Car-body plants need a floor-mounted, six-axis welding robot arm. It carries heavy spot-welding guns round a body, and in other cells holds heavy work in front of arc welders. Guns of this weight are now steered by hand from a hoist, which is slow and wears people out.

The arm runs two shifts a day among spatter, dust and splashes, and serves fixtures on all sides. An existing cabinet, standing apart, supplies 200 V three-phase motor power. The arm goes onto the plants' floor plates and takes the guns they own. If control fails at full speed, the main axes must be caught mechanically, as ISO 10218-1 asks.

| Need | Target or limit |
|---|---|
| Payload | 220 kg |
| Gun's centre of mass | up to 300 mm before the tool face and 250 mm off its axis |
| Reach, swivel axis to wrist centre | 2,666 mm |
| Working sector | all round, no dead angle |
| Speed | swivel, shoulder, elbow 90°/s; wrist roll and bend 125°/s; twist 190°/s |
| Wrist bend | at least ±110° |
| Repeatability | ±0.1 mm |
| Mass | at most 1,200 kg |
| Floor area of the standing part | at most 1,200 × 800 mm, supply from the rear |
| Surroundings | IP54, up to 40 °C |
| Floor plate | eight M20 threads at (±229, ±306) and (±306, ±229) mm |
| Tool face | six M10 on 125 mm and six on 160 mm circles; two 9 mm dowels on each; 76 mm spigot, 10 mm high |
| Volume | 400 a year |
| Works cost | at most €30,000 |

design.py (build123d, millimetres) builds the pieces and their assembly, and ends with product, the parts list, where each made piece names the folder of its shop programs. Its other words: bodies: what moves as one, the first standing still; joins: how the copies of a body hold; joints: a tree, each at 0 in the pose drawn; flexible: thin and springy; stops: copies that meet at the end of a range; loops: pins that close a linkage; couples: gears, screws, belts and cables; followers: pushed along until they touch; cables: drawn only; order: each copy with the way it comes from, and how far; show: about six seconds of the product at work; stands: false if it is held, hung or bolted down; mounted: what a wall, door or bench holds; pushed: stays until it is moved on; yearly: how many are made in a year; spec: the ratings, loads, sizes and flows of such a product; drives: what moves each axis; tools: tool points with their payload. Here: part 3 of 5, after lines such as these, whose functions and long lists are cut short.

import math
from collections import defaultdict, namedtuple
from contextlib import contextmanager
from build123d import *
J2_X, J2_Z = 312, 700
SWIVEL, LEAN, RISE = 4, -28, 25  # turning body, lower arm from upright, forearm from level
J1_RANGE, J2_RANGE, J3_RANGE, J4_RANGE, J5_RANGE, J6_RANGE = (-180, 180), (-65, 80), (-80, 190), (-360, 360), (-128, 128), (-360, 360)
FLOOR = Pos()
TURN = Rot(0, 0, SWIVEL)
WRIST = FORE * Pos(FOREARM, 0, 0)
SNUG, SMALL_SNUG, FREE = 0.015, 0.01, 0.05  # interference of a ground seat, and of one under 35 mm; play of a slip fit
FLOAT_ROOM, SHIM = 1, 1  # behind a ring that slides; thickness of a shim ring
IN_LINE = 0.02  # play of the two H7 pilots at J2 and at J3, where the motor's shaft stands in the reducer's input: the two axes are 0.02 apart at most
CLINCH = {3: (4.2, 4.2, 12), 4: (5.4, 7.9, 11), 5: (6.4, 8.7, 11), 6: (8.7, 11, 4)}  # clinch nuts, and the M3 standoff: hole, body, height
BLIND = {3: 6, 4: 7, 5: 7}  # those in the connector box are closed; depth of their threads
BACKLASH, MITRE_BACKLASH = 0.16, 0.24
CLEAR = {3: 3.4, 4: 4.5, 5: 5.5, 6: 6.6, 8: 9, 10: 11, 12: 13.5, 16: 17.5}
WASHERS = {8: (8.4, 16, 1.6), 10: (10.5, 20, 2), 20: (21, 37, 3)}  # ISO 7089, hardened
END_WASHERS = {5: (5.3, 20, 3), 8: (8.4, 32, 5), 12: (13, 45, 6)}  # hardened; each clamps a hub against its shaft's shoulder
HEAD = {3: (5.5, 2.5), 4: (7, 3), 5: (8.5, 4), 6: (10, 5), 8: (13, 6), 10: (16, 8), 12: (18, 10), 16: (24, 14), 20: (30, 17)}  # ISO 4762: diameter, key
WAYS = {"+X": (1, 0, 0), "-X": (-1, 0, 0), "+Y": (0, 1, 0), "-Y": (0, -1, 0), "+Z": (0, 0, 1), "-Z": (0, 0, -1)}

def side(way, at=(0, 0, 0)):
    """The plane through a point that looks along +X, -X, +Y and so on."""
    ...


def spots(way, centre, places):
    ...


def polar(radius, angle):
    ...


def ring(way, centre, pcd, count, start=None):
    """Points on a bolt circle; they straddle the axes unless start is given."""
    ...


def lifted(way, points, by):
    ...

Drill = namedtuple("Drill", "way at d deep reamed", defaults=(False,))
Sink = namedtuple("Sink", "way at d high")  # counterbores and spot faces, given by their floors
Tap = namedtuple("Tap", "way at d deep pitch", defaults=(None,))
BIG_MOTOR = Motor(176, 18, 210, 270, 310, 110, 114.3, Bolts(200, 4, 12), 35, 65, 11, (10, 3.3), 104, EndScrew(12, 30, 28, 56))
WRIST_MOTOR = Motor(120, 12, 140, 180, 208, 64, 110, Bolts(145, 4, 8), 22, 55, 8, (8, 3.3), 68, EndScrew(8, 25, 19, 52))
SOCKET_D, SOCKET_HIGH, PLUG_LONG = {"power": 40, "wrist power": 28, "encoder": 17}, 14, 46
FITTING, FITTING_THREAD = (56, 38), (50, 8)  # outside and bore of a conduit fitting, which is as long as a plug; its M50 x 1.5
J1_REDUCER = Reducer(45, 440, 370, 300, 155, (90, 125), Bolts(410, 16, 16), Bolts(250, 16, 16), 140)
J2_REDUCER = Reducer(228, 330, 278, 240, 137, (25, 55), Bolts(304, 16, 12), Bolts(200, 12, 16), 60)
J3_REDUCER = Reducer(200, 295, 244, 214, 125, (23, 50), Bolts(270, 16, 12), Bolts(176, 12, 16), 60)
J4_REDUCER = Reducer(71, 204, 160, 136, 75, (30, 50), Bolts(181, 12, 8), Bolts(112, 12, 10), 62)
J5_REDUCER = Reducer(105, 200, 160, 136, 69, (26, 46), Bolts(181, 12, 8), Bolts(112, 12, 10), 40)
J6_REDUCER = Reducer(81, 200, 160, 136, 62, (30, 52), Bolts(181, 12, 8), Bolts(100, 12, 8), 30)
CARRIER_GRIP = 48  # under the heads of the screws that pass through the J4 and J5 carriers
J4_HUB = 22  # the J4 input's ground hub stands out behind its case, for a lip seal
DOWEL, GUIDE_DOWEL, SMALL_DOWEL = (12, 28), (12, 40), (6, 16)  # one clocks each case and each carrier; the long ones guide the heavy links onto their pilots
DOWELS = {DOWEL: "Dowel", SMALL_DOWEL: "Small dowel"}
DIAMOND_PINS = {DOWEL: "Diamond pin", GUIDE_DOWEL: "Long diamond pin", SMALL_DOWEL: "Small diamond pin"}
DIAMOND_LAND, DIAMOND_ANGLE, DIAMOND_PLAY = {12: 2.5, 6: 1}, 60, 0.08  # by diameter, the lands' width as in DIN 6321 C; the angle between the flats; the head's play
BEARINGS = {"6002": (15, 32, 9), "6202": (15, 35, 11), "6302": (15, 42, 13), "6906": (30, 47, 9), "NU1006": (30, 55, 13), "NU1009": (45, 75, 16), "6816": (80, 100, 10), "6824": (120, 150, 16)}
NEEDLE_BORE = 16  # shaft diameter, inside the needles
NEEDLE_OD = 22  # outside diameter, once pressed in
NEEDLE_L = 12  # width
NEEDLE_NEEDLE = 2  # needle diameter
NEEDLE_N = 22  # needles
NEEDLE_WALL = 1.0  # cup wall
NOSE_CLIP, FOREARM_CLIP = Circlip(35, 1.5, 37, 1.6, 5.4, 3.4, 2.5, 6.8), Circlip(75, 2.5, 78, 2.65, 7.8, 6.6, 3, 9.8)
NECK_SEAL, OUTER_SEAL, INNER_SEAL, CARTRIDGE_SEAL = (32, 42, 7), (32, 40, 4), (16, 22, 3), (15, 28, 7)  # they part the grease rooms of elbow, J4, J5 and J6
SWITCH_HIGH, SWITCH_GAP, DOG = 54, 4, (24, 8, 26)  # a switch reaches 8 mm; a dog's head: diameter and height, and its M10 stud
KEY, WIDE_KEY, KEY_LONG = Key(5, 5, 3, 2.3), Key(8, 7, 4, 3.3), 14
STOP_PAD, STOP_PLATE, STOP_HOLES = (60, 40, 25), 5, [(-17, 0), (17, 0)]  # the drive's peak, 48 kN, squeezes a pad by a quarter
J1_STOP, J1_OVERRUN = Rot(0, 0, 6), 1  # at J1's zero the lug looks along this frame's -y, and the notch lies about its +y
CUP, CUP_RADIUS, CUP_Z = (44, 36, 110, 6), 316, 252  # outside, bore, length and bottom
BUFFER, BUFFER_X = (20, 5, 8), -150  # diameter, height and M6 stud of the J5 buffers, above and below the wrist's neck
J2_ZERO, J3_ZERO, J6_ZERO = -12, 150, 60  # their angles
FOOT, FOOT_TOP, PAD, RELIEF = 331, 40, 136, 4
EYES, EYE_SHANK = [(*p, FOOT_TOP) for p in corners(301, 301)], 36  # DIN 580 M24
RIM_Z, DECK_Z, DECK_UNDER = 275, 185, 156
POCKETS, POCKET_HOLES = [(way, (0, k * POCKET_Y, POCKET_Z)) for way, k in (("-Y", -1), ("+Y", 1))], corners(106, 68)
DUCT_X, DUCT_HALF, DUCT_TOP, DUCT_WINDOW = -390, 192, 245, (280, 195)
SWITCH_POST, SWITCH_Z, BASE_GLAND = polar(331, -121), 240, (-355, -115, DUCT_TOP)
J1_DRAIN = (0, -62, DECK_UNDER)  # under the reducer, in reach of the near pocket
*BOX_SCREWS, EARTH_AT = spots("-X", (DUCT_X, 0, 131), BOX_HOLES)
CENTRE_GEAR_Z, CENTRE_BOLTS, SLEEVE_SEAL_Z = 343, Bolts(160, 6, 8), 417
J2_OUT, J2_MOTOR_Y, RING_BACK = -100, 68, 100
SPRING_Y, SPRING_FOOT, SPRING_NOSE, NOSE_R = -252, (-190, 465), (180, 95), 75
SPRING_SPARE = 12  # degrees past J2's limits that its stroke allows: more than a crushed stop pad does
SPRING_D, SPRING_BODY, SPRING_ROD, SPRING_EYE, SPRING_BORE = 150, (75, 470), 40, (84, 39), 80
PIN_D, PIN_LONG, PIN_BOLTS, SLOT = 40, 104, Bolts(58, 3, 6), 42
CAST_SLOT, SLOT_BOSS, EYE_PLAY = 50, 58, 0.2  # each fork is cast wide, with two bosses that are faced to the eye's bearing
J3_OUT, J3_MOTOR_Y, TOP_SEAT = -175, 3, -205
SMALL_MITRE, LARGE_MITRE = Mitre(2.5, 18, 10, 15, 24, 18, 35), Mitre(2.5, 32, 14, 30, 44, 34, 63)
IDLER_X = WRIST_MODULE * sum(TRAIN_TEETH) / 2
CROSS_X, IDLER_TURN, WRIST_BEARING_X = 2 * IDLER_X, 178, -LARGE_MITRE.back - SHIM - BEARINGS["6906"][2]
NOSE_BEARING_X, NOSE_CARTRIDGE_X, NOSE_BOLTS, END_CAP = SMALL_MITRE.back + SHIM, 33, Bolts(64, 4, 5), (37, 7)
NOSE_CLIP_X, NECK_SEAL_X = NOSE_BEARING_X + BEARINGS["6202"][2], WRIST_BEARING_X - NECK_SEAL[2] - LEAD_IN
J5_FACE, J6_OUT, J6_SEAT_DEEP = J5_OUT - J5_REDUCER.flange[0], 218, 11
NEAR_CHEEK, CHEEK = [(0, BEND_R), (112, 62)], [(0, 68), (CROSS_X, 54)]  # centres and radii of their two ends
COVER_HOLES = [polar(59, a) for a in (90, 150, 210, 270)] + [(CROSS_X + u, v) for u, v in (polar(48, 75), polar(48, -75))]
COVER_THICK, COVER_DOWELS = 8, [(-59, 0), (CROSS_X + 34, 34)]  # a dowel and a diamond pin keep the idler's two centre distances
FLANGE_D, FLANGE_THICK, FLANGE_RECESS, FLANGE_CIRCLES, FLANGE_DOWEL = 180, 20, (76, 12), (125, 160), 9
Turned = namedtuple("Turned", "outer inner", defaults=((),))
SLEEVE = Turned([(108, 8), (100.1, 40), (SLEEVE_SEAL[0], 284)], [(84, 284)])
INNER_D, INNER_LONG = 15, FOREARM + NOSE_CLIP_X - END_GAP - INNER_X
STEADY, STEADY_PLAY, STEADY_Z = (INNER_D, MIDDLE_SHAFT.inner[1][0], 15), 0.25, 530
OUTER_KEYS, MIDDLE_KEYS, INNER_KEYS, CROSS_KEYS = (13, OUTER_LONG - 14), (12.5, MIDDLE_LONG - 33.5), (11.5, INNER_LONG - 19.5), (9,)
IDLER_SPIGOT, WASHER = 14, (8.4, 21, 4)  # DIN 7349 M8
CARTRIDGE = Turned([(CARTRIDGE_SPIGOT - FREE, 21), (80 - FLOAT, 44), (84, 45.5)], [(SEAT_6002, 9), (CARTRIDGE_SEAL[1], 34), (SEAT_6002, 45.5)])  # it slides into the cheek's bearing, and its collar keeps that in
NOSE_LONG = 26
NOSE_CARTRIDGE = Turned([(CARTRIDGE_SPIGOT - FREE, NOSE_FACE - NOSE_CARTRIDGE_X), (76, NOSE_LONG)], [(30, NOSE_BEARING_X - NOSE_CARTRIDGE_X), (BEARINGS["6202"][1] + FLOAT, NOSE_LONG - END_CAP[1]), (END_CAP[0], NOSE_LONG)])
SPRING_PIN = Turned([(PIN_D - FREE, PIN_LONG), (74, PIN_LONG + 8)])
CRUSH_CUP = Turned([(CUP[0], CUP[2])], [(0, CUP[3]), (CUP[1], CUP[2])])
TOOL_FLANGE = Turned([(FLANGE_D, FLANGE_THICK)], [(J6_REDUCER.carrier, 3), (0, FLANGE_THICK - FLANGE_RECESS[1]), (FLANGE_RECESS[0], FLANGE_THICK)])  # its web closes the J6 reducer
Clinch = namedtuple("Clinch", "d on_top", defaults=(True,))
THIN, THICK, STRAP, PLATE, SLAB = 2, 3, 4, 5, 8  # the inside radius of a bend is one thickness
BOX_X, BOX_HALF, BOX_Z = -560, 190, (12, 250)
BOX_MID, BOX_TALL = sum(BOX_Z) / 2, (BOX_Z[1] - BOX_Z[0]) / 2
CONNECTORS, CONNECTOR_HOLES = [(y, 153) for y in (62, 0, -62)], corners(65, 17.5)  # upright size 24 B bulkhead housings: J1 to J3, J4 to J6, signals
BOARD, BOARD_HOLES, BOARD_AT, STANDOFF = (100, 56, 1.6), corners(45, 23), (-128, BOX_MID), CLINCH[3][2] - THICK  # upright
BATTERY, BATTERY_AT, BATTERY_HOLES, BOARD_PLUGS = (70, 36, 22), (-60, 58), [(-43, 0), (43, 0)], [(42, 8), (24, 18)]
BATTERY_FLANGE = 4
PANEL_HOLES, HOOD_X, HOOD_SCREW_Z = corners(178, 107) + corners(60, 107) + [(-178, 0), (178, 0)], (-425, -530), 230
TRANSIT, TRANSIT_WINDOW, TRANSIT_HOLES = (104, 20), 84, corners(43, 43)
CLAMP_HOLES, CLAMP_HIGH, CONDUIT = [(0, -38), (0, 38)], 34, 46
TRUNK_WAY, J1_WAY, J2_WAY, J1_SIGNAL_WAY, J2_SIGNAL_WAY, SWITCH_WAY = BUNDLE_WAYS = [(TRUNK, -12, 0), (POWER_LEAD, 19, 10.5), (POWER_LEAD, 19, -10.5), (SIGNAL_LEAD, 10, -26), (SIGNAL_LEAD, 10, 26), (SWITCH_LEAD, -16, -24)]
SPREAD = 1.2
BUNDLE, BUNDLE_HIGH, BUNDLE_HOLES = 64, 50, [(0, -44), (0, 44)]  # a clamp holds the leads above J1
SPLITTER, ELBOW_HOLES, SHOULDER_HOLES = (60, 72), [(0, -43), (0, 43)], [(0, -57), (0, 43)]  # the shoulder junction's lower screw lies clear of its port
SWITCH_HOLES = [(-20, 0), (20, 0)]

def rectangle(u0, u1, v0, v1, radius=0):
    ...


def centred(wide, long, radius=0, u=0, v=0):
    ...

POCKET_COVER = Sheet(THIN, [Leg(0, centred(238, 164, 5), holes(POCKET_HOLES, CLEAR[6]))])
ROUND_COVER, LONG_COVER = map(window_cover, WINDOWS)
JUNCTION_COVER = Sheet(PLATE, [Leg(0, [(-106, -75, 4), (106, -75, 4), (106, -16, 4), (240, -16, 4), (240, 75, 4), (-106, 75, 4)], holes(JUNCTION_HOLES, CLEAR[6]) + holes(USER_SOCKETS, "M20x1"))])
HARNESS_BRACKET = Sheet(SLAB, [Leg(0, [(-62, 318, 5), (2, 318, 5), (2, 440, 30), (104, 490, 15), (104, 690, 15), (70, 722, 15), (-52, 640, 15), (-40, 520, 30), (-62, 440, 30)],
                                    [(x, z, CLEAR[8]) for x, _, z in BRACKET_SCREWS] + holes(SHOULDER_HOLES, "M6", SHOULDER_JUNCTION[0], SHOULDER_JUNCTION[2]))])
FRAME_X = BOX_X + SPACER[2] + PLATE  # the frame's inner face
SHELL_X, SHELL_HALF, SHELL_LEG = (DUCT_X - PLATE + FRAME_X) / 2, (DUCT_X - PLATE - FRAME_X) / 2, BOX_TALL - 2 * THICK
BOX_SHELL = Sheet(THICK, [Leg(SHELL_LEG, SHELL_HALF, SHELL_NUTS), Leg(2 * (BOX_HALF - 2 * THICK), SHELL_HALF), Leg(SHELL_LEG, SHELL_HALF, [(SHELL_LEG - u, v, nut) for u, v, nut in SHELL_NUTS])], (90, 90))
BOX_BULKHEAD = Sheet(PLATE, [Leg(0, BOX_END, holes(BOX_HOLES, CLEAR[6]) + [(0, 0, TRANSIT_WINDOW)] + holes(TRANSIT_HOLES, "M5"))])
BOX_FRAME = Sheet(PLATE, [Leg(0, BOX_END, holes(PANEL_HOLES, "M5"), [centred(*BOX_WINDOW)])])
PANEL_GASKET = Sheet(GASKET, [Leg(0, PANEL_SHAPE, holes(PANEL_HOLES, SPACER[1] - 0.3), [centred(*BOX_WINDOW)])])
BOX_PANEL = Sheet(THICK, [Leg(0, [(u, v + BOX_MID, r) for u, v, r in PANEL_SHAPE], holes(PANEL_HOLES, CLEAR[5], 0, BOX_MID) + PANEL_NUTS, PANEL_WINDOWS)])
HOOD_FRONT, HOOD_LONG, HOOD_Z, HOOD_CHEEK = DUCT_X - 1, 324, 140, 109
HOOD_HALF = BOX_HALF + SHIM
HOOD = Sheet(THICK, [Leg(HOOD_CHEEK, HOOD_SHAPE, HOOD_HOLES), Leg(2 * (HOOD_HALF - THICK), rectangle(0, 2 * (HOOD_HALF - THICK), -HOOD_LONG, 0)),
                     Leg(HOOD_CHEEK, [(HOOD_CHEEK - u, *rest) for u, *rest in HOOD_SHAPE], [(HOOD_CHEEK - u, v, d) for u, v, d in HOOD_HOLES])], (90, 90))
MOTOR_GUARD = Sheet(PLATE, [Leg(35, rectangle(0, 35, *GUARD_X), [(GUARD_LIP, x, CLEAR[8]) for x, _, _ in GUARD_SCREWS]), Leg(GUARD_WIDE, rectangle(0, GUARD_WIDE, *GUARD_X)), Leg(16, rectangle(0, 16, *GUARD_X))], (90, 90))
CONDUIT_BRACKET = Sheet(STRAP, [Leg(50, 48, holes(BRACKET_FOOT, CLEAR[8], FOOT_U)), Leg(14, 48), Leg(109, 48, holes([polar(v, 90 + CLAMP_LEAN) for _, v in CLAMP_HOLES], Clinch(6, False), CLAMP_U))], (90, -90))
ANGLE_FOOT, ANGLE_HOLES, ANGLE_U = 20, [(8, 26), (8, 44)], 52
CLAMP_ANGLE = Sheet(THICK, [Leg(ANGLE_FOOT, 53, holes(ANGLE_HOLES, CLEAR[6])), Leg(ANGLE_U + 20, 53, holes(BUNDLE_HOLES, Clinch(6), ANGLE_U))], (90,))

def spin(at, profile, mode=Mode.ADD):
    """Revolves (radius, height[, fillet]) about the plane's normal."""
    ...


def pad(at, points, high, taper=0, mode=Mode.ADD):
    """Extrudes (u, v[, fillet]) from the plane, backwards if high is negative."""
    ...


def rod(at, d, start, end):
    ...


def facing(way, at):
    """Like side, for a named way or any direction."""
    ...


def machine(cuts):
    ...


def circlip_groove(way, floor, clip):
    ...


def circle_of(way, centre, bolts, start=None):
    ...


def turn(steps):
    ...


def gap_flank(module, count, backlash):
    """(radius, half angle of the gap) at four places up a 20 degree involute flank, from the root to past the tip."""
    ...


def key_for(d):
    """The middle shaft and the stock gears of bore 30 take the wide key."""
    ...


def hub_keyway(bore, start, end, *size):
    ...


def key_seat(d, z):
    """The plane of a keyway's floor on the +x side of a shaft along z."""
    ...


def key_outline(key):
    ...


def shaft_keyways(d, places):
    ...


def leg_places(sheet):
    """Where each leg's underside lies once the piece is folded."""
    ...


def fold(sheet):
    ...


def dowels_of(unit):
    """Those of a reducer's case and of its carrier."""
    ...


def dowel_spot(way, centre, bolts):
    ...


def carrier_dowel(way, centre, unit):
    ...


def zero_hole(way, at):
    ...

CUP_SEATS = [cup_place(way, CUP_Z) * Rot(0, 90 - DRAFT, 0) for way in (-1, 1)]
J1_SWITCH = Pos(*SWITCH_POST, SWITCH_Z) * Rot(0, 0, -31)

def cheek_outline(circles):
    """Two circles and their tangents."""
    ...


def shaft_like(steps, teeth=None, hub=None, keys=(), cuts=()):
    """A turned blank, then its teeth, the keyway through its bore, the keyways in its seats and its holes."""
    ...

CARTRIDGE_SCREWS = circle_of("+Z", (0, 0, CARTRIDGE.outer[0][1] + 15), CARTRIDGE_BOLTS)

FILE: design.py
NOSE_SCREWS, NOSE_GROOVE = circle_of("+Z", (0, 0, NOSE_LONG), NOSE_BOLTS), circlip_groove("+Z", (0, 0, NOSE_CLIP_X - NOSE_CARTRIDGE_X), NOSE_CLIP)

NOSE_HOLES = Drill("+Z", NOSE_SCREWS, CLEAR[NOSE_BOLTS.d], 6)


def make_nose_cartridge():
    return shaft_like(NOSE_CARTRIDGE, cuts=[NOSE_GROOVE, NOSE_HOLES])


CUP_HOLE = Drill("-Z", [(0, 0, 0)], CLEAR[8], CUP[3] + 1)


def make_crush_cup():
    return shaft_like(CRUSH_CUP, cuts=[CUP_HOLE])


PIN_SCREWS = circle_of("+Z", (0, 0, SPRING_PIN.outer[-1][1]), PIN_BOLTS, 90)
PIN_CUTS = [Drill("+Z", PIN_SCREWS, CLEAR[6], 9)]


def make_spring_pin():
    return shaft_like(SPRING_PIN, cuts=PIN_CUTS)


FLANGE_FACE = (0, 0, FLANGE_THICK)
FLANGE_SCREWS = circle_of("+Z", (0, 0, FLANGE_THICK - 9), J6_REDUCER.out)
J6_DRAIN = (0, 0, FLANGE_THICK - FLANGE_RECESS[1])
FLANGE_CUTS = [Sink("+Z", FLANGE_SCREWS, 14, 9), Drill("+Z", FLANGE_SCREWS, CLEAR[8], 10),
               Tap("+Z", [p for pcd in FLANGE_CIRCLES for p in ring("+Z", FLANGE_FACE, pcd, 6, 30)], 10, FLANGE_THICK + 3),
               Drill("+Z", [p for pcd in FLANGE_CIRCLES for p in ring("+Z", FLANGE_FACE, pcd, 2, 0)], FLANGE_DOWEL, FLANGE_THICK + 2, True),
               Tap("+Z", [J6_DRAIN], 10, 8, 1), carrier_dowel("-Z", (0, 0, TOOL_FLANGE.inner[0][1]), J6_REDUCER), zero_hole((*polar(1, J6_ZERO), 0), (*polar(FLANGE_D / 2, J6_ZERO), FLANGE_THICK / 2))]


def make_tool_flange():
    return shaft_like(TOOL_FLANGE, cuts=FLANGE_CUTS)


COVER_TOP = spots("+Z", (0, 0, COVER_THICK), COVER_HOLES)
COVER_NIPPLE = (0, 0, COVER_THICK)
GEAR_COVER_CUTS = [Drill("+Z", COVER_TOP, CLEAR[5], COVER_THICK + 1), Drill("+Z", [(IDLER_X, 0, COVER_THICK)], IDLER_SPIGOT, COVER_THICK + 2, True), Tap("+Z", [COVER_NIPPLE], 10, COVER_THICK + 2, 1),
                   Drill("+Z", spots("+Z", (0, 0, COVER_THICK), COVER_DOWELS), SMALL_DOWEL[0], COVER_THICK + 2, True)]


def make_gear_cover():
    with BuildPart() as cover:
        pad(Plane.XY, cheek_outline(CHEEK), COVER_THICK)
        machine(GEAR_COVER_CUTS)
    return cover.part


# ================================================================ sheet pieces and the board
def make_pocket_cover():
    return fold(POCKET_COVER)


def make_round_cover():
    return fold(ROUND_COVER)


def make_long_cover():
    return fold(LONG_COVER)


def make_junction_cover():
    return fold(JUNCTION_COVER)


def make_harness_bracket():
    return fold(HARNESS_BRACKET)


def make_box_shell():
    return fold(BOX_SHELL)


def make_box_bulkhead():
    return fold(BOX_BULKHEAD)


def make_box_frame():
    return fold(BOX_FRAME)


def make_panel_gasket():
    return fold(PANEL_GASKET)


def make_box_panel():
    return fold(BOX_PANEL)


def make_connector_hood():
    return fold(HOOD)


def make_motor_guard():
    return fold(MOTOR_GUARD)


def make_conduit_bracket():
    return fold(CONDUIT_BRACKET)


def make_clamp_angle():
    return fold(CLAMP_ANGLE)


def make_backup_board():
    with BuildPart() as board:
        pad(Plane.XY, centred(*BOARD[:2]), BOARD[2])
        add([rod(side("+Z", (*p, 0)), 3.2, 0, BOARD[2]) for p in BOARD_HOLES], mode=Mode.SUBTRACT)
    return board.part


# ================================================================ bought units
def motor_section(motor):
    """A square frame, notched at the corners for the heads of its screws."""
    h, n = motor.frame / 2, polar(motor.bolts.pcd / 2, 45)[0] - HEAD[motor.bolts.d][0] / 2 - 2
    return [(c * u - s * v, s * u + c * v, r) for c, s in ((1, 0), (0, 1), (-1, 0), (0, -1)) for u, v, r in ((h, n, 4), (n, n, 6), (n, h, 4))]


def socket_seat(motor, kind):
    """Large motors have their sockets on one side, wrist motors at the back."""
    if motor is BIG_MOTOR:
        return side("+Y", (0, motor.frame / 2 + 8, -(motor.stator + motor.brake) / 2) if kind == "power" else (0, motor.cap / 2 + 8, -(motor.brake + motor.encoder) / 2))
    return side("-Z", (20, 45, -motor.brake - 8) if kind == "power" else (0, 0, -motor.encoder - 8))


def plug_kind(motor, kind):
    return "wrist power" if kind == "power" and motor is WRIST_MOTOR else kind


def add_socket(at, kind):
    add([rod(at, SOCKET_D[kind] + 2, -12, 0), rod(at, SOCKET_D[kind], 0, SOCKET_HIGH)])
    add(rod(at, SOCKET_D[kind] - 5, 2, SOCKET_HIGH), mode=Mode.SUBTRACT)


def journal(motor):
    return motor.shaft + 7


def make_motor_stator(motor):
    with BuildPart() as stator:
        pad(Plane.XY, centred(motor.frame, motor.frame, 10), -motor.flange)
        pad(Plane.XY.offset(-motor.flange), motor_section(motor), motor.flange - motor.stator)
        spin(Plane.XY, [(0, 0), ((motor.pilot - IN_LINE) / 2, 0), ((motor.pilot - IN_LINE) / 2, 4), (motor.pilot / 2 - 1, 5), (0, 5)])
        for angle in range(0, 360, 90):  # cooling grooves
            for v in (-0.18, 0, 0.18):
                pad(Plane(Rot(0, 0, angle)).offset(-motor.flange - 12), centred(6, 6, 0, motor.frame / 2, v * motor.frame), motor.flange + 24 - motor.stator, mode=Mode.SUBTRACT)
        add([rod(Plane.XY, journal(motor) + 0.1, -motor.stator, 5), rod(Plane.XY, motor.rotor + 1.5, 14 - motor.stator, -motor.flange - 10)], mode=Mode.SUBTRACT)
        machine([Drill("+Z", circle_of("+Z", (0, 0, 0), motor.bolts), CLEAR[motor.bolts.d], motor.flange)])
    return stator.part


def make_motor_rotor(motor):
    wide, high = motor.key
    with BuildPart() as rotor:
        turn(Turned([(motor.shaft, motor.reach)]))
        add([rod(Plane.XY, journal(motor), 16 - motor.encoder, motor.shoulder), rod(Plane.XY, motor.rotor, 14.1 - motor.stator, -motor.flange - 10.1),
             rod(Plane.XY, motor.rotor, -motor.brake + 12, -motor.brake + 17), rod(Plane.XY, 0.7 * motor.cap, 14 - motor.encoder, 16 - motor.encoder)])  # magnets, brake disc, code disc
        pad(Plane.YZ, centred(wide - FREE, motor.reach - motor.shoulder - 8, wide / 2 - FREE, 0, (motor.reach + motor.shoulder) / 2), motor.shaft / 2 + high - 0.3)
        add(rod(Plane.XY, motor.end.d, motor.reach - motor.end.deep, motor.reach), mode=Mode.SUBTRACT)
    return rotor.part


def make_motor_brake(motor):
    with BuildPart() as brake:
        pad(Plane.XY.offset(-motor.stator), motor_section(motor), motor.stator - motor.brake)
        add_socket(socket_seat(motor, "power"), plug_kind(motor, "power"))
        add([rod(Plane.XY, journal(motor) + 2, -motor.brake, -motor.stator), rod(Plane.XY, motor.rotor + 4, -motor.brake + 11.8, -motor.brake + 17.2)], mode=Mode.SUBTRACT)
    return brake.part


def make_motor_encoder(motor):
    with BuildPart() as encoder:
        spin(Plane.XY, [(0, -motor.brake), (motor.cap / 2, -motor.brake), (motor.cap / 2, -motor.encoder, 6), (0, -motor.encoder)])
        add_socket(socket_seat(motor, "encoder"), "encoder")
        add(rod(Plane.XY, 0.8 * motor.cap, 8 - motor.encoder, -motor.brake), mode=Mode.SUBTRACT)
    return encoder.part


def make_plug(kind):
    r = SOCKET_D[kind] / 2
    with BuildPart() as plug:
        spin(Plane.XY, [(r, 0), (r + 2.5, 0), (r + 2.5, 20), (r, 22), (r, 34), (0.6 * r, PLUG_LONG), (0, PLUG_LONG), (0, SOCKET_HIGH + 1), (r, SOCKET_HIGH + 1)])
    return plug.part


def make_conduit_fitting():
    (outside, bore), (d, long) = FITTING, FITTING_THREAD
    with BuildPart() as fitting:
        spin(Plane.XY, [(bore / 2, -long), (d / 2, -long), (d / 2, 0), (outside / 2, 0), (outside / 2, 20), (outside / 2 - 2, 22), (outside / 2 - 2, 38), (CONDUIT / 2 + 1, PLUG_LONG), (bore / 2, PLUG_LONG)])
    return fitting.part


O_RING, GROOVE = 3, (4, 2.35)  # cord; width and depth of its groove


def o_ring_z(unit):
    """On the side of the flange where the grease is; at J5 that is under the bend cover"""
    return unit.flange[1] + 5.5


def carrier_long(unit):
    return unit.long - {J1_REDUCER: 15, J5_REDUCER: 4}.get(unit, 0)


def case_dowel(unit):
    """On the side of the flange that meets the casting."""
    way, z = ("-Z", unit.flange[0]) if unit is J5_REDUCER else ("+Z", unit.flange[1])
    return side(way, dowel_spot(way, (0, 0, z), unit.case))


def make_reducer_case(unit):
    play = IN_LINE if unit in (J2_REDUCER, J3_REDUCER) else FREE
    r, seat, (f0, f1), long = unit.carrier / 2 + 0.05, (unit.seat - play) / 2, unit.flange, unit.long
    with BuildPart() as case:
        spin(Plane.XY, [(r, 5), (seat - 1, 5), (seat, 6), (seat, f0), (unit.d / 2, f0, 1), (unit.d / 2, f1, 1), (seat, f1), (seat, long - 1), (seat - 1, long), (r, long),
                        (r, 0.6 * long), (r - 3, 0.6 * long), (r - 3, 0.3 * long), (r, 0.3 * long)])  # the pin ring stands between the two main bearings
        spin(Plane.XY, centred(2 * GROOVE[1], GROOVE[0], 0, seat, o_ring_z(unit)), Mode.SUBTRACT)
        if unit is J5_REDUCER:  # a lid with the input's rear bearing, and holes that let the carrier's screws pass
            spin(Plane.XY, rectangle(unit.bore / 2 + 0.05, r + 1, carrier_long(unit), long))
            add([rod(side("+Z", p), 17, carrier_long(unit), long) for p in circle_of("+Z", (0, 0, 0), unit.out)], mode=Mode.SUBTRACT)
        add([rod(side("+Z", p), unit.case.d if unit is J4_REDUCER else CLEAR[unit.case.d], f0, f1) for p in circle_of("+Z", (0, 0, 0), unit.case)], mode=Mode.SUBTRACT)
        at, dowel = case_dowel(unit), dowels_of(unit)[0]
        add(rod(at, dowel[0], -dowel[1] / 2, 0), mode=Mode.SUBTRACT)
    return case.part


def carrier_thread(unit):
    return 2 * unit.out.d


def make_reducer_carrier(unit):
    r, bore, long = (unit.carrier - FREE) / 2, unit.bore / 2 + 0.05, unit.long
    with BuildPart() as carrier:
        spin(Plane.XY, [(bore, 0), (r - 1, 0), (r, 1), (r, 0.3 * long - 0.05), (r - 3, 0.3 * long - 0.05), (r - 3, 0.6 * long + 0.05), (r, 0.6 * long + 0.05), (r, carrier_long(unit) - 0.1), (bore, carrier_long(unit) - 0.1),
                        (bore, 0.5 * long + 0.05), (bore + 3, 0.5 * long + 0.05), (bore + 3, 0.3 * long - 0.05), (bore, 0.3 * long - 0.05)])
        if unit is J5_REDUCER:
            spin(Plane.XY, [(25, 0), (44 - FREE / 2, 0), (44 - FREE / 2, -4), (43, -5), (25, -5)])
        for p in circle_of("+Z", (0, 0, 0), unit.out):
            if unit in (J4_REDUCER, J5_REDUCER):
                add([rod(side("+Z", p), CLEAR[unit.out.d], 0, long), rod(side("+Z", p), 17, CARRIER_GRIP, long)], mode=Mode.SUBTRACT)
            else:
                add(rod(side("+Z", p), unit.out.d, 0, carrier_thread(unit)), mode=Mode.SUBTRACT)
        dowel = dowels_of(unit)[1]
        add(rod(side("+Z", dowel_spot("+Z", (0, 0, 0), unit.out)), dowel[0], 0, dowel[1] / 2), mode=Mode.SUBTRACT)
    return carrier.part


J1_INPUT_TOP = CENTRE_GEAR_Z + 4 - DECK_Z
INPUT_SUNK = 10  # an input ends this far behind its output face
J5_KEY_Z, J6_KEY_Z = -12, J6_OUT - CROSS_X - SMALL_MITRE.front - 9


def make_reducer_input(unit):
    """The input gear's shaft, with the seat for what drives it."""
    with BuildPart() as shaft:
        add([rod(Plane.XY, unit.bore, 0 if unit is J5_REDUCER else INPUT_SUNK, unit.long), rod(Plane.XY, unit.bore + 6, 0.3 * unit.long, 0.5 * unit.long)])
        if unit is J1_REDUCER:
            add(rod(Plane.XY, 180, carrier_long(unit), J1_INPUT_TOP))
            add([rod(Plane.XY, 106, 0, J1_INPUT_TOP), rod(Plane.XY, 120, J1_INPUT_TOP - 5, J1_INPUT_TOP)], mode=Mode.SUBTRACT)
            add([rod(side("+Z", p), CENTRE_BOLTS.d, J1_INPUT_TOP - 20, J1_INPUT_TOP) for p in circle_of("+Z", (0, 0, 0), CENTRE_BOLTS)], mode=Mode.SUBTRACT)
        elif unit is J4_REDUCER:
            r, end = unit.bore / 2, unit.long + J4_HUB
            spin(Plane.XY, [(0, unit.long), (r, unit.long), (r, end - 3), (r - 1, end), (0, end)])
            add([rod(Plane.XY, 36, 0, end), rod(Plane.XY, 45, end - 31, end), rod(Plane.XY, NECK_SEAL[1], 0, INPUT_SUNK + NECK_SEAL[2])], mode=Mode.SUBTRACT)
            hub_keyway(45, end - 31, end)
        elif unit is J5_REDUCER:
            add([rod(Plane.XY, 36, -3, 0), rod(Plane.XY, LARGE_MITRE.bore + SNUG, J5_KEY_Z - 9, 0)])
            shaft_keyways(LARGE_MITRE.bore, [J5_KEY_Z])
        elif unit is J6_REDUCER:
            add([rod(Plane.XY, 20, unit.long, J6_OUT - CROSS_X - SMALL_MITRE.back), rod(Plane.XY, SMALL_MITRE.bore, unit.long, J6_KEY_Z + 9)])
            shaft_keyways(SMALL_MITRE.bore, [J6_KEY_Z])
        else:
            end = (J2_MOTOR_Y - J2_OUT if unit is J2_REDUCER else J3_MOTOR_Y - J3_OUT) - BIG_MOTOR.shoulder
            add(rod(Plane.XY, 54, unit.long, end))
            add(rod(Plane.XY, BIG_MOTOR.shaft, end - 58, end), mode=Mode.SUBTRACT)
            hub_keyway(BIG_MOTOR.shaft, end - 58, end, *BIG_MOTOR.key)
    return shaft.part


def o_ring_bore(unit):
    return round(unit.seat - FREE - 2 * GROOVE[1], 1)


def make_o_ring(unit):
    with BuildPart() as seal:
        Torus((o_ring_bore(unit) + O_RING) / 2, O_RING / 2)
    return seal.part


def make_mitre_gear(gear):
    """A hardened and ground stock mitre gear; its apex is the origin. Its zerol teeth are drawn straight"""
    pitch, m = gear.module * gear.teeth / 2, gear.module
    cone = pitch * math.sqrt(2)
    toe = 1 - gear.face / cone
    heel = lambda up: (pitch + up / math.sqrt(2), pitch - up / math.sqrt(2))  # on the back cone, so far above the pitch circle
    flank = gap_flank(m, gear.teeth * math.sqrt(2), MITRE_BACKLASH)
    section = [Vector(*polar(heel(r - cone)[0], k * math.degrees(a) * math.sqrt(2)), heel(r - cone)[1]) for k, points in ((1, flank), (-1, flank[::-1])) for r, a in points]
    section.insert(4, Vector(heel(2 * m)[0], 0, heel(2 * m)[1]))
    normal = Vector(1, 0, 1).normalized()
    gap = Solid.make_loft([Wire.make_polygon([p * (reach / p.dot(normal)) for p in section]) for reach in (cone * toe - 2, cone + 1)], ruled=True)
    bore = (gear.bore - SNUG) / 2
    with BuildPart() as mitre:
        spin(Plane.XY, [(bore, gear.front), (toe * 2 * pitch - gear.front, gear.front), tuple(toe * v for v in heel(m)), heel(m), heel(-2.2 * m), (gear.hub / 2, heel(-2.2 * m)[1]), (gear.hub / 2, gear.back), (bore, gear.back)])
        add([Rot(0, 0, 360 * (k + 0.5) / gear.teeth) * gap for k in range(gear.teeth)], mode=Mode.SUBTRACT)
        hub_keyway(gear.bore, 0, gear.back)
    return mitre.part


def make_bearing_ring(size, outer):
    bore, outside, wide = BEARINGS[size]
    r0, r1 = bore / 2, outside / 2
    split, rim = r0 + 0.32 * (r1 - r0), r1 - 0.25 * (r1 - r0)
    with BuildPart() as race:
        if outer:
            spin(Plane.XY, [(split + 0.03, 0.3), (rim, 0.3), (rim, 0), (r1, 0, 0.3), (r1, wide, 0.3), (rim, wide), (rim, wide - 0.3), (split + 0.03, wide - 0.3)])
        else:
            spin(Plane.XY, [(r0, 0, 0.3), (split, 0), (split, wide), (r0, wide, 0.3)])
    return race.part


def make_shaft_seal(size, bite=0):
    r, h, w = size[0] / 2, (size[1] - size[0]) / 2, size[2]
    case = [(0.93, 0), (1, 0.1), (1, 0.9), (0.93, 1), (0.76, 1), (0.72, 0.95), (0.72, 0.28)]
    lip = [(0.3, 0.28), (0.25, 0.42), (0.36, 0.8), (0.3, 0.95), (0.23, 0.95), (0, 0.72), (0.205, 0.28), (0.22, 0)]
    with BuildPart() as seal:
        spin(Plane.XY, [(r + a * h, b * w) for a, b in case] + [(r + a * w if a else r - bite, b * w) for a, b in lip])
    return seal.part


def make_needle_cup():
    with BuildPart() as cup:
        Cylinder(NEEDLE_OD / 2, NEEDLE_L)
        fillet(cup.edges().filter_by(GeomType.CIRCLE), 0.8 * NEEDLE_WALL)  # drawn and rolled over
        Cylinder(NEEDLE_OD / 2 - NEEDLE_WALL, NEEDLE_L - 2 * NEEDLE_WALL, mode=Mode.SUBTRACT)
        Cylinder(NEEDLE_BORE / 2 + 0.2 * NEEDLE_NEEDLE, NEEDLE_L, mode=Mode.SUBTRACT)  # the lips keep the cage in
    return Pos(0, 0, NEEDLE_L / 2) * cup.part


def make_needle_needles():
    middle, room = (NEEDLE_BORE + NEEDLE_NEEDLE) / 2, NEEDLE_L - 2 * NEEDLE_WALL
    with BuildPart() as needles:
        Cylinder(middle + 0.25 * NEEDLE_NEEDLE, room - 0.2)  # the cage
        Cylinder(middle - 0.2 * NEEDLE_NEEDLE, room, mode=Mode.SUBTRACT)
        with PolarLocations(middle, NEEDLE_N):
            Cylinder(NEEDLE_NEEDLE / 2 - 0.01, room - 0.4 * NEEDLE_NEEDLE - 0.6)
    return Pos(0, 0, NEEDLE_L / 2) * needles.part


def make_circlip(clip):
    """Drawn sprung into its groove; it thins towards its two lugs."""
    r, across = clip.groove / 2, clip.gap / 2 + clip.hole
    with BuildPart() as ring:
        with BuildSketch():
            Circle(r + clip.back)
            with Locations((0, -0.2 * clip.back)):
                Circle(r - 0.8 * clip.back, mode=Mode.SUBTRACT)
            with Locations((0, -r)):
                Rectangle(2 * (across + clip.hole), 2 * clip.lug)
            Circle(r, mode=Mode.INTERSECT)
            Rectangle(clip.gap, 2 * r, align=(Align.CENTER, Align.MAX), mode=Mode.SUBTRACT)
            with Locations(*[(k * across, clip.lug - 0.8 * clip.hole - r) for k in (-1, 1)]):
                Circle(clip.hole / 2, mode=Mode.SUBTRACT)
        extrude(amount=clip.thick)
    return ring.part


def make_end_cap():
    r, wide = END_CAP[0] / 2, END_CAP[1]
    with BuildPart() as cap:
        spin(Plane.XY, [(0, wide - 2), (r - 2, wide - 2), (r - 2, 0), (r, 0), (r, wide, 1), (0, wide)])
    return cap.part


def make_parallel_key(size):
    with BuildPart() as key:
        pad(Plane.XY, key_outline(size), size.high)
    return key.part


def spring_length(lean):
    nose = (Pos(J2_X, 0, J2_Z) * Rot(0, lean, 0) * Pos(SPRING_NOSE[0], 0, SPRING_NOSE[1])).position
    return math.dist((nose.X, nose.Z), SPRING_FOOT)


SPRING_FITTED = spring_length(LEAN)
SPRING_SHUT = math.floor(min(spring_length(J2_RANGE[0] - SPRING_SPARE), spring_length(J2_RANGE[1] + SPRING_SPARE)))
SPRING_OPEN = math.ceil(math.dist((J2_X, J2_Z), SPRING_FOOT) + math.hypot(*SPRING_NOSE)) + 4
PISTON_REST, PISTON_LONG = 105, 30


def spring_eye(at):
    d, wide = SPRING_EYE
    spin(side("+Y", (0, 0, at)), rectangle(PIN_D / 2, d / 2, -wide / 2, wide / 2, 1))
    add(rod(side("+Y", (0, 0, at)), PIN_D, (EYE_PLAY - SLOT) / 2, (SLOT - EYE_PLAY) / 2), mode=Mode.SUBTRACT)


def make_spring_cylinder():
    (start, end), r = SPRING_BODY, SPRING_D / 2
    with BuildPart() as cylinder:
        spin(Plane.XY, [(0, start), (r, start, 12), (r, end - 50), (r - 3, end - 50), (r - 3, end - 44), (r, end - 44), (r, end, 8), (0, end)])
        pad(Plane.XY.offset(PIN_D / 2 + 6), centred(52, SPRING_EYE[1] - 3, 4), start - PIN_D / 2)
        add(rod(side("+Y"), PIN_D + 16, (EYE_PLAY - SLOT) / 2, (SLOT - EYE_PLAY) / 2))  # the eye's bearing
        spring_eye(0)
        add([rod(Plane.XY, SPRING_BORE + 0.1, PISTON_REST, PISTON_REST + PISTON_LONG + SPRING_OPEN - SPRING_SHUT), rod(Plane.XY, SPRING_ROD + 0.1, PISTON_REST, end)], mode=Mode.SUBTRACT)
        spin(Plane.XY, rectangle(SPRING_BORE / 2 + 6, r - 9, PISTON_REST, end - 70), Mode.SUBTRACT)  # the gas reservoir
    return cylinder.part


def make_spring_rod():
    piston = PISTON_REST - SPRING_SHUT
    with BuildPart() as plunger:
        add([rod(Plane.XY, SPRING_BORE, piston, piston + PISTON_LONG), rod(Plane.XY, SPRING_ROD, piston, -SPRING_EYE[0] / 2 - 12), rod(Plane.XY, 34, piston, -PIN_D / 2 - 6)])
        add(rod(side("+Y"), PIN_D + 16, (EYE_PLAY - SLOT) / 2, (SLOT - EYE_PLAY) / 2))
        spring_eye(0)
    return plunger.part


def make_screw(d, long):
    head, key = HEAD[d]
    with BuildPart() as screw:
        spin(Plane.XY, [(0, -long), (d / 2 - 0.1 * d, -long), (d / 2, 0.1 * d - long), (d / 2, 0), (head / 2, 0), (head / 2, 0.9 * d), (head / 2 - 0.1 * d, d), (0, d)])
        pad(Plane.XY.offset(0.45 * d), [polar(key / math.sqrt(3), a) for a in range(0, 360, 60)], d, mode=Mode.SUBTRACT)
    return screw.part


def make_floor_anchor():
    # The last 37 of its 80 are screwed into the foundation's steel plate, and are left undrawn with it
    return make_screw(20, FOOT_TOP + WASHERS[20][2])


def make_lifting_eye():
    with BuildPart() as eye:
        spin(Plane.XY, [(0, -EYE_SHANK), (12, -EYE_SHANK), (12, 0), (25, 0), (25, 8, 2), (14, 19), (0, 19)])
        with Locations(Plane.XZ * Pos(0, 45)):
            Torus(35, 10)
    return eye.part


def hexagon(across):
    return [polar(across / math.sqrt(3), a) for a in range(0, 360, 60)]


def make_grease_nipple():
    with BuildPart() as nipple:
        spin(Plane.XY, [(1.2, -5.5), (5, -5.5), (5, 0), (3.5, 3), (2.4, 6), (3.25, 8.3), (2, 10.5), (1.2, 10.5)])
        pad(Plane.XY, hexagon(11), 3)
    return nipple.part


def make_buffer():
    d, high, long = BUFFER
    with BuildPart() as buffer:
        spin(Plane.XY, [(0, -long), (3, -long), (3, 0), (d / 2, 0), (d / 2, high, 2), (0, high)])
    return buffer.part


def make_stop_pad():
    long, wide, high = STOP_PAD
    with BuildPart() as stop:
        pad(Plane.XY, centred(long, wide, 4), high)
        fillet(stop.edges().group_by(Axis.Z)[-1], 2)
        seats = spots("+Z", (0, 0, STOP_PLATE), STOP_HOLES)
        machine([Sink("+Z", seats, 14, high), Drill("+Z", seats, CLEAR[8], STOP_PLATE + 1)])
    return stop.part


def make_switch_dog():
    """Its face is the origin; it is screwed in or out to set the switch's gap."""
    d, high, long = DOG
    with BuildPart() as dog:
        pad(Plane.XY, hexagon(d), -high)
        add(rod(Plane.XY, 10, -high - long, -high))
    return dog.part


def make_set_screw(d, long):
    with BuildPart() as screw:
        spin(Plane.XY, [(0, -long), (0.38 * d, -long), (d / 2, 0.12 * d - long), (d / 2, 0), (0, 0)])
        pad(Plane.XY, hexagon(d / 2), -0.39 * long, mode=Mode.SUBTRACT)
    return screw.part


def make_grease_plug():
    with BuildPart() as plug:
        spin(Plane.XY, [(0, -8), (4.4, -8), (5, -7.4), (5, 0), (0, 0)])
        pad(Plane.XY, hexagon(5), -4, mode=Mode.SUBTRACT)
    return plug.part


def make_clinch_nut(d):
    hole, body, high = CLINCH[d]
    with BuildPart() as nut:
        if d in BLIND:
            spin(Plane.XY, [(0, -0.9), (hole / 2, -0.9), (hole / 2, 0), (body / 2, 0), (body / 2, 2), (hole / 2, 2), (hole / 2, high - 0.9, 1), (0, high - 0.9)])
            add(rod(Plane.XY, d, -0.9, BLIND[d] - 0.9), mode=Mode.SUBTRACT)
        else:
            spin(Plane.XY, [(d / 2, -0.9), (hole / 2, -0.9), (hole / 2, 0), (body / 2, 0), (body / 2, high), (d / 2, high)])
    return nut.part


def make_dowel(size):
    r, long = size[0] / 2, size[1]
    with BuildPart() as dowel:
        spin(Plane.XY, [(0, 0), (0.8 * r, 0), (r, 0.2 * r), (r, long - 0.2 * r), (0.8 * r, long), (0, long)])
    return dowel.part


def make_diamond_pin(size):
    """A round shank, n6, and a head that four flats relieve; its two lands look along y."""
    r, long, land = (size[0] + SNUG) / 2, size[1], DIAMOND_LAND[size[0]]
    head, slope = (size[0] - DIAMOND_PLAY) / 2, math.tan(math.radians(DIAMOND_ANGLE / 2))
    apex = math.sqrt(head ** 2 - land ** 2 / 4) + land / 2 / slope
    with BuildPart() as pin:
        spin(Plane.XY, [(0, long / 2), (head, long / 2), (head, long - 0.2 * r), (0.8 * r, long), (0, long)])
        pad(Plane.XY, [(apex * slope, 0), (0, apex), (-apex * slope, 0), (0, -apex)], long, mode=Mode.INTERSECT)
        spin(Plane.XY, [(0, 0), (0.8 * r, 0), (r, 0.2 * r), (r, long / 2), (0, long / 2)])
    return pin.part


def make_washer(size):
    with BuildPart() as washer:
        spin(Plane.XY, rectangle(size[0] / 2, size[1] / 2, 0, size[2]))
    return washer.part


def make_steady_bush():
    bore, outside, long = STEADY
    with BuildPart() as bush:
        spin(Plane.XY, rectangle((bore + FREE) / 2, (outside - STEADY_PLAY) / 2, 0.1, long - 0.1, 0.2))
    return bush.part


def make_sleeve_bushing():
    r, rim = SLEEVE.inner[0][0] / 2, SLEEVE.outer[-1][0] / 2
    with BuildPart() as bushing:
        spin(Plane.XY, [(r - 2, -12), (r - 1, -12), (r, -10), (r, 0), (rim, 0), (rim, 4, 1.5), (r - 2, 4, 4)])
    return bushing.part


EARTH_LUG = (12, 1.5, 26.5, 8.4)  # ring's diameter and thickness, reach and diameter of the barrel


def make_earth_lug():
    ring_d, thick, reach, barrel = EARTH_LUG
    with BuildPart() as lug:
        spin(Plane.XY, rectangle(3.2, ring_d / 2, 0, thick))
        pad(Plane.XY, rectangle(4, 14, -2.4, 2.4), thick)
        add(rod(side("+X", (0, 0, barrel / 2 + 0.1)), barrel, 12, reach))
    return lug.part


def make_proximity_switch():
    with BuildPart() as switch:
        pad(Plane.XY, centred(58, 30, 4), 20)
        pad(Plane.XY, centred(26, 30, 4), SWITCH_HIGH)
        machine([Drill("+Z", spots("+Z", (0, 0, 20), SWITCH_HOLES), CLEAR[5], 21)])
    return switch.part


def make_clamp(bore, high, places):
    """A hinged ring on a foot; it snaps shut round what it holds."""
    with BuildPart() as clamp:
        pad(Plane.XY, centred(36, 2 * places[1][1] + 20, 5), 8)
        pad(Plane.XY, centred(36, 0.6 * bore), high - bore / 2 - 1)
        spin(side("+X", (0, 0, high)), rectangle(bore / 2, bore / 2 + 7.5, -18, 18, 2))
        machine([Drill("+Z", spots("+Z", (0, 0, 8), places), CLEAR[6], 9)])
    return clamp.part


def make_junction(high, ports, places):
    """A box on a foot, through which the cores run uncut."""
    d, long = FITTING_THREAD
    with BuildPart() as junction:
        pad(Plane.XY, rectangle(-SPLITTER[0] / 2, SPLITTER[0] / 2, places[0][1] - 9, places[1][1] + 9, 8), 8)
        pad(Plane.XY, centred(*SPLITTER, 8), high)
        fillet(junction.edges().group_by(Axis.Z)[-1], 2)
        add([rod(at, FITTING[0] + 1, -long, 0) for at in ports])
        pad(Plane.XY.offset(4), centred(*[size - 8 for size in SPLITTER], 4), high - 8, mode=Mode.SUBTRACT)
        add([rod(at, d, -long - 1, 0) for at in ports], mode=Mode.SUBTRACT)
        machine([Drill("+Z", spots("+Z", (0, 0, 8), places), CLEAR[6], 9)])
    return junction.part


def make_base_connector():
    with BuildPart() as connector:
        pad(Plane.XY, centred(140, 45, 4), 6)
        pad(Plane.XY, centred(120, 43, 5), 29)
        pad(Plane.XY, centred(110, 34, 3), -16)
        pad(Plane.XY.offset(16), centred(106, 30, 3), 14, mode=Mode.SUBTRACT)
        for k in (-1, 1):  # locking levers
            pad(Plane.XY.offset(12), centred(14, 51, 3, k * 36), 24)
            pad(Plane.XY.offset(16), centred(16, 30, 0, k * 36), 24, mode=Mode.SUBTRACT)
        machine([Drill("+Z", spots("+Z", (0, 0, 6), CONNECTOR_HOLES), CLEAR[4], 7)])
    return connector.part


def make_user_socket():
    with BuildPart() as socket:
        spin(Plane.XY, [(0, -8), (10, -8), (10, 0), (12, 0), (12, 20), (9, 20), (9, 6), (0, 6)])
        pad(Plane.XY, hexagon(27), 4)
    return socket.part


def make_cable_gland():
    with BuildPart() as gland:
        spin(Plane.XY, [(0, -8), (8, -8), (8, 0), (9.5, 0), (9.5, 22, 4), (0, 22)])
        pad(Plane.XY, hexagon(20), 5)
        add(rod(Plane.XY, 8.4, -8, 22), mode=Mode.SUBTRACT)
    return gland.part


def make_cable_transit():
    """A frame in two halves, which squeeze a slit rubber insert round each lead."""
    wide, thick = TRANSIT
    with BuildPart() as transit:
        pad(Plane.XY, centred(wide, wide, 8), thick)
        add([rod(side("+Z", (SPREAD * y, SPREAD * aside_by, 0)), d, 0, thick) for d, y, aside_by in BUNDLE_WAYS], mode=Mode.SUBTRACT)
        machine([Drill("+Z", spots("+Z", (0, 0, thick), TRANSIT_HOLES), CLEAR[5], thick + 1)])
    return transit.part


def make_standoff():
    _, body, high = CLINCH[3]
    with BuildPart() as standoff:
        add(rod(Plane.XY, body, 0, high))
        add(rod(Plane.XY, 3, high - BLIND[3], high), mode=Mode.SUBTRACT)
    return standoff.part


def make_battery_pack():
    with BuildPart() as pack:
        pad(Plane.XY, centred(100, 46, 4), BATTERY_FLANGE)
        pad(Plane.XY, centred(*BATTERY[:2], 6), -BATTERY[2])
        machine([Drill("+Z", spots("+Z", (0, 0, BATTERY_FLANGE), BATTERY_HOLES), CLEAR[4], BATTERY_FLANGE + 1)])
    return pack.part


# ================================================================ where every copy stands, what holds it, and when it goes in
PLACES, BODIES, JOINS, ORDER = defaultdict(list), defaultdict(list), [], []
benches = [ORDER]


def on(frame, way, at=(0, 0, 0), turn=0):
    return frame * side(way, at).location * Rot(0, 0, turn)


def point(frame, at=(0, 0, 0)):
    return [round(v, 4) for v in (frame * Pos(*at)).position]


def heading(frame, way):
    return [round(v, 6) for v in (frame * Pos(*WAYS.get(way, way))).position - frame.position]


def put(piece, body, *places):
    """Enters copies of a piece on a body and gives their names."""
    names = [f"{piece}-{len(PLACES[piece]) + k + 1}" for k in range(len(places))]
    PLACES[piece] += places
    BODIES[body] += names
    return names

def fit(names, frame=None, way="+Z", travel=0, path=(), **more):
    """The next step of assembly: the copies come from that side of the frame, or along a path."""
    move = {"path": [heading(frame, leg) for leg in path]} if path else {"from": heading(frame, way), "travel": travel} if frame else {}
    benches[-1].append({"put": names, **move, **more})
    return names


@contextmanager
def aside(group, *move):
    """What is fitted inside is built on a bench, and then goes in as one."""
    benches.append([])
    yield
    steps = benches.pop()
    benches[-1].append({"group": group, "steps": steps})
    fit(["@" + group], *move)


def press(*pairs):
    JOINS.extend([a, b, "press"] for a, b in pairs)


def screw(d, long, body, frame, way, points, above=0, kind="Screw", singly=False, washer=False):
    if washer:
        for p in lifted(way, points, above):
            mount(f"Washer M{d}", body, on(frame, way, p), long + 5)
        above += WASHERS[d][2]
    names = put(f"{kind} M{d}x{long}", body, *[on(frame, way, p) for p in lifted(way, points, above)])
    for step in [[name] for name in names] if singly else [names]:
        fit(step, frame, way, long + 5)
    return names


def mount(piece, body, at, travel=40):
    """One copy that comes down its own z."""
    return fit(put(piece, body, at), at, "+Z", travel)[0]


def cover(piece, body, at, places, thick, d=6, long=12):
    name = mount(piece, body, at)
    screw(d, long, body, at, "+Z", [(*p, thick) for p in places])
    return name


def clinched(piece, sheet, body, at):
    """A sheet piece with its nuts and standoffs pressed in."""
    name, = fit(put(piece, body, at))
    for leg, place in zip(sheet.legs, leg_places(sheet)):
        for u, v, nut in leg.holes:
            if isinstance(nut, Clinch) and nut.d == 3:
                press((fit(put("Standoff", body, at * place * Pos(u, v)), at * place, "-Z", 15)[0], name))
            elif isinstance(nut, Clinch):
                press((mount(f"Clinch nut M{nut.d}", body, on(at * place, "+Z", (u, v, sheet.thick)) if nut.on_top else on(at * place, "-Z", (u, v, 0)), 3), name))
    return name


def set_screw(body, hub, shaft_d, lock):
    mount(f"Set screw M{lock.d}x{lock.long}", body, on(hub, "-X", (-shaft_d / 2 - lock.long, 0, lock.z)), lock.long + 2)


def end_screw(body, at, d, long):
    """A washer and a screw on a shaft's end."""
    cover(f"End washer M{d}", body, at, [(0, 0)], END_WASHERS[d][2], d, long)


def circlip(clip, body, at, host):
    JOINS.append([mount(f"Circlip {clip.bore}", body, at, 20), host, "snap"])


def grease_plug(body, frame, way, at):
    mount("Grease plug", body, frame * facing(way, at).offset(-1).location, 12)


def dowel(size, body, at, host):
    """Half of it is pressed into its host."""
    press((mount(DOWELS[size], body, at * Pos(0, 0, -size[1] / 2), size[1]), host))


def diamond_pin(size, body, at, host):
    """Its shank is pressed into its host; the pilot or dowel that it goes with lies along x."""
    press((mount(DIAMOND_PINS[size], body, at * Pos(0, 0, -size[1] / 2), size[1]), host))


def pin_pair(size, body, at, places, host):
    """A round dowel, and a diamond pin whose lands look across the line to it."""
    (x0, y0), (x1, y1) = places
    dowel(size, body, at * Pos(x0, y0), host)
    diamond_pin(size, body, at * Pos(x1, y1) * Rot(0, 0, math.degrees(math.atan2(y1 - y0, x1 - x0))), host)


def stop_pads(body, frame, seats):
    for seat in seats:
        cover("Stop pad", body, frame * seat.location, STOP_HOLES, STOP_PLATE, 8, 16)


def plug(kind, body, at):
    mount(f"{kind.capitalize()} plug", body, at, SOCKET_HIGH + 4)
    return at


def bundle_clamp(group, body, at):
    """A clamp on its angle; gives the middle of the bundle."""
    seat = on(at * leg_places(CLAMP_ANGLE)[1], "-Z", (ANGLE_U, 0, 0))
    with aside(group, at, "+Z", 130):
        clinched("Clamp angle", CLAMP_ANGLE, body, at)
        cover("Harness clamp", body, seat, BUNDLE_HOLES, 8, 6, 16)
    screw(6, 12, body, at, "+Z", [(*p, THICK) for p in ANGLE_HOLES])
    return seat * Pos(0, 0, BUNDLE_HIGH)


def bearing(size, at, inner_body, outer_body, way, travel):
    return fit(put(f"Bearing {size} inner ring", inner_body, at) + put(f"Bearing {size} outer ring", outer_body, at), at, way, travel)


def key(body, shaft, d, z, out=0):
    """A parallel key; in a narrow room it is lifted from its seat and drawn out along the shaft."""
    piece = "Wide parallel key" if key_for(d) is WIDE_KEY else "Parallel key"
    return fit(put(piece, body, shaft * key_seat(d, z).location), shaft, path=[(key_for(d).deep + 1, 0, 0), (0, 0, out) if out else (20, 0, 0)])[0]


def mesh_angle(pinion_teeth, wheel_teeth, angle):
    """How a pinion is turned that stands at that angle from a wheel with a tooth on +x."""
    return angle + 180 + 180 / pinion_teeth + angle * wheel_teeth / pinion_teeth


Unit = namedtuple("Unit", "case carrier input")
Servo = namedtuple("Servo", "stator rotor pinion power encoder")
REDUCERS = {"J1": J1_REDUCER, "J2": J2_REDUCER, "J3": J3_REDUCER, "J4": J4_REDUCER, "J5": J5_REDUCER, "J6": J6_REDUCER}


def reducer(axis, case, carrier, drive):
    """Each part is (body, place). The O-ring is stretched into its groove."""
    unit = Unit(*fit([put(f"{axis} reducer {part}", body, at)[0] for part, (body, at) in zip(Unit._fields, (case, carrier, drive))]))
    fit(put(f"O-ring {REDUCERS[axis].seat}", case[0], case[1] * Pos(0, 0, o_ring_z(REDUCERS[axis]))), in_place="opened")
    in_case, in_carrier = dowels_of(REDUCERS[axis])
    diamond_pin(in_case, case[0], case[1] * case_dowel(REDUCERS[axis]).location, unit.case)
    diamond_pin(in_carrier, carrier[0], on(carrier[1], "-Z", dowel_spot("-Z", (0, 0, 0), REDUCERS[axis].out)), unit.carrier)
    return unit


def servo(axis, motor, body, at, sockets, turn=0, gear=None):
    """A motor with its pinion, screws and plugs. sockets and turn: how its frame and its shaft are turned."""
    size, frame, shaft = "Large" if motor is BIG_MOTOR else "Wrist", at * Rot(0, 0, sockets), at * Rot(0, 0, turn)
    with aside(f"{axis} motor", at, "-Z", 120):
        stator, rotor, *_ = fit([put(f"{size} motor {part}", *place)[0] for part, place in (("stator", (body, frame)), ("rotor", (f"{axis} rotor", shaft)), ("brake", (body, frame)), ("encoder", (body, frame)))])
        if gear:
            piece, place = gear
            gear, = fit(put(piece, f"{axis} rotor", shaft * place), shaft, "+Z", motor.reach)
            end_screw(f"{axis} rotor", shaft * Pos(0, 0, motor.shoulder + motor.end.hub), motor.end.d, motor.end.long)
    screw(motor.bolts.d, 35 if motor is BIG_MOTOR else 25, body, frame, "-Z", circle_of("-Z", (0, 0, -motor.flange), motor.bolts))
    seats = [plug(plug_kind(motor, kind), body, frame * socket_seat(motor, kind).location) for kind in ("power", "encoder")]
    return Servo(stator, rotor, gear, *seats)


def cartridge(group, body, shaft_body, x, sealed=False):
    """Two bearings, a cross shaft and its mitre gear in a cartridge that is screwed in from the far cheek."""
    at, apex = on(WRIST, "+Y", (x, SMALL_MITRE.back, 0)), on(WRIST, "+Y", (x, 0, 0), 180 / SMALL_MITRE.teeth)
    with aside(group, at, "+Z", 110):
        housing, = fit(put("Bearing cartridge", body, at))
        if sealed:
            press((mount("Cartridge seal", body, at * Pos(0, 0, CARTRIDGE.inner[1][1] - CARTRIDGE_SEAL[2] - 1)), housing))
        # The first bearing is pressed onto the shaft, which stands on its gear, and the two drop into the warmed cartridge. A sleeve presses the second home by both its rings.
        with aside(f"shaft of the {group}", at, "+Z", 70):
            shaft, = fit(put("Cross shaft", shaft_body, apex * Pos(0, 0, SMALL_MITRE.front)))
            rings = [bearing("6002", at * Pos(0, 0, CARTRIDGE.inner[1][1]), shaft_body, body, "-Z", 65)]
        rings.append(bearing("6002", at, shaft_body, body, "-Z", 30))
        key(shaft_body, apex, INNER_D, SMALL_MITRE.front + CROSS_KEYS[0])
        gear, = fit(put("Small mitre gear", shaft_body, apex), at, "-Z", 25)
    press((gear, shaft), *[pair for inner, outer in rings for pair in ((inner, shaft), (outer, housing))])
    screw(6, 25, body, at, "+Z", CARTRIDGE_SCREWS)
    return housing, shaft, gear


# ---------------------------------------------------------------- base and connector box
base, = fit(put("Base", "base", FLOOR))
SLEEVE_Z = DECK_UNDER - SLEEVE.outer[0][1]
sleeve, = fit(put("Cable sleeve", "base", Pos(0, 0, SLEEVE_Z)), FLOOR, "-Z", 450)
press((sleeve, base))
grease_plug("base", FLOOR, "-Z", J1_DRAIN)
cups = [mount("Crush cup", "base", seat) for seat in CUP_SEATS]
for seat in CUP_SEATS:
    mount("Screw M8x20", "base", seat * Pos(0, 0, CUP[3]), CUP[2] + 20)
trailing_stop = mount("Trailing stop", "trailing stop", J1_STOP, 60)
for way, at in POCKETS:
    cover("Pocket cover", "base", on(FLOOR, way, at), POCKET_HOLES, THIN)
cover("Proximity switch", "base", J1_SWITCH, SWITCH_HOLES, 20, 5, 30)
mount("Cable gland", "base", Pos(*BASE_GLAND))
BULKHEAD_PLACE, FRAME_PLACE = (on(FLOOR, "-X", (x, 0, BOX_MID)) for x in (DUCT_X, FRAME_X))
SHELL_PLACES = [Plane((SHELL_X, k * BOX_HALF, BOX_MID), (0, 0, k), (0, -k, 0)).location for k in (-1, 1)]
with aside("box", FLOOR, "-X", 200):
    bulkhead, = fit(put("Box bulkhead", "base", BULKHEAD_PLACE))
    shells = []
    for half, at in zip(("lower half", "upper half"), SHELL_PLACES):
        with aside(half, FLOOR, "-X", 40):
            shells.append(clinched("Box shell", BOX_SHELL, "base", at))
    box_frame = mount("Box frame", "base", FRAME_PLACE)
JOINS.extend([[*shells, "weld"], *[[shell, end, "weld"] for shell in shells for end in (bulkhead, box_frame)]])
screw(6, 16, "base", FLOOR, "-X", BOX_SCREWS, PLATE)
EARTH_PLACE, TRANSIT_PLACE = on(FLOOR, "-X", lifted("-X", [EARTH_AT], PLATE)[0], -90), BULKHEAD_PLACE * Pos(0, 0, PLATE)
cover("Earth lug", "base", EARTH_PLACE, [(0, 0)], EARTH_LUG[1], 6, 16)
cover("Cable transit", "base", TRANSIT_PLACE, TRANSIT_HOLES, TRANSIT[1], 5, 25)
JOINS.append([mount("Panel gasket", "base", FRAME_PLACE * Pos(0, 0, PLATE)), box_frame, "glue"])  # it is self-adhesive
fit(put("Spacer", "base", *[FRAME_PLACE * Pos(*p, PLATE) for p in PANEL_HOLES]), FLOOR, "-X", 10)
BOARD_PLACE, BATTERY_PLACE = on(FLOOR, "+X", (BOX_X + STANDOFF, *BOARD_AT), -90), on(FLOOR, "-X", (BOX_X - THICK, *BATTERY_AT))
ARM_IN, WRIST_IN, SIGNAL_IN = (on(FLOOR, "-X", (BOX_X - THICK, *at), -90) for at in CONNECTORS)
with aside("panel", FLOOR, "-X", 200):
    clinched("Box panel", BOX_PANEL, "base", on(FLOOR, "+X", (BOX_X - THICK, 0, 0)))
    for at in (ARM_IN, WRIST_IN, SIGNAL_IN):
        cover("Base connector", "base", at, CONNECTOR_HOLES, 6, 4, 12)
    cover("Back-up board", "base", BOARD_PLACE, BOARD_HOLES, BOARD[2], 3, 6)
screw(5, 10, "base", FLOOR, "-X", spots("-X", (BOX_X - THICK, 0, BOX_MID), PANEL_HOLES))
fit(put("Connector hood", "base", Plane((HOOD_FRONT, -HOOD_HALF - THICK, HOOD_Z), (0, 0, 1), (0, 1, 0)).location), FLOOR, "+Z", 130)
for way, k in (("-Y", -1), ("+Y", 1)):
    seats = [(x, k * BOX_HALF, HOOD_SCREW_Z) for x in HOOD_X]
    fit(put("Hood shim", "base", *[on(FLOOR, way, p) for p in seats]), FLOOR, "-Z", HOOD_CHEEK)
    screw(5, 12, "base", FLOOR, way, seats, SHIM + THICK)
cover("Battery pack", "base", BATTERY_PLACE, BATTERY_HOLES, BATTERY_FLANGE, 4, 12)  # changed from outside, with the box shut

# ---------------------------------------------------------------- J1: the reducer's carrier stands on the base, its case turns
J1_SEAT, CENTRE_PLACE = Pos(0, 0, DECK_Z), TURN * Pos(0, 0, CENTRE_GEAR_Z)
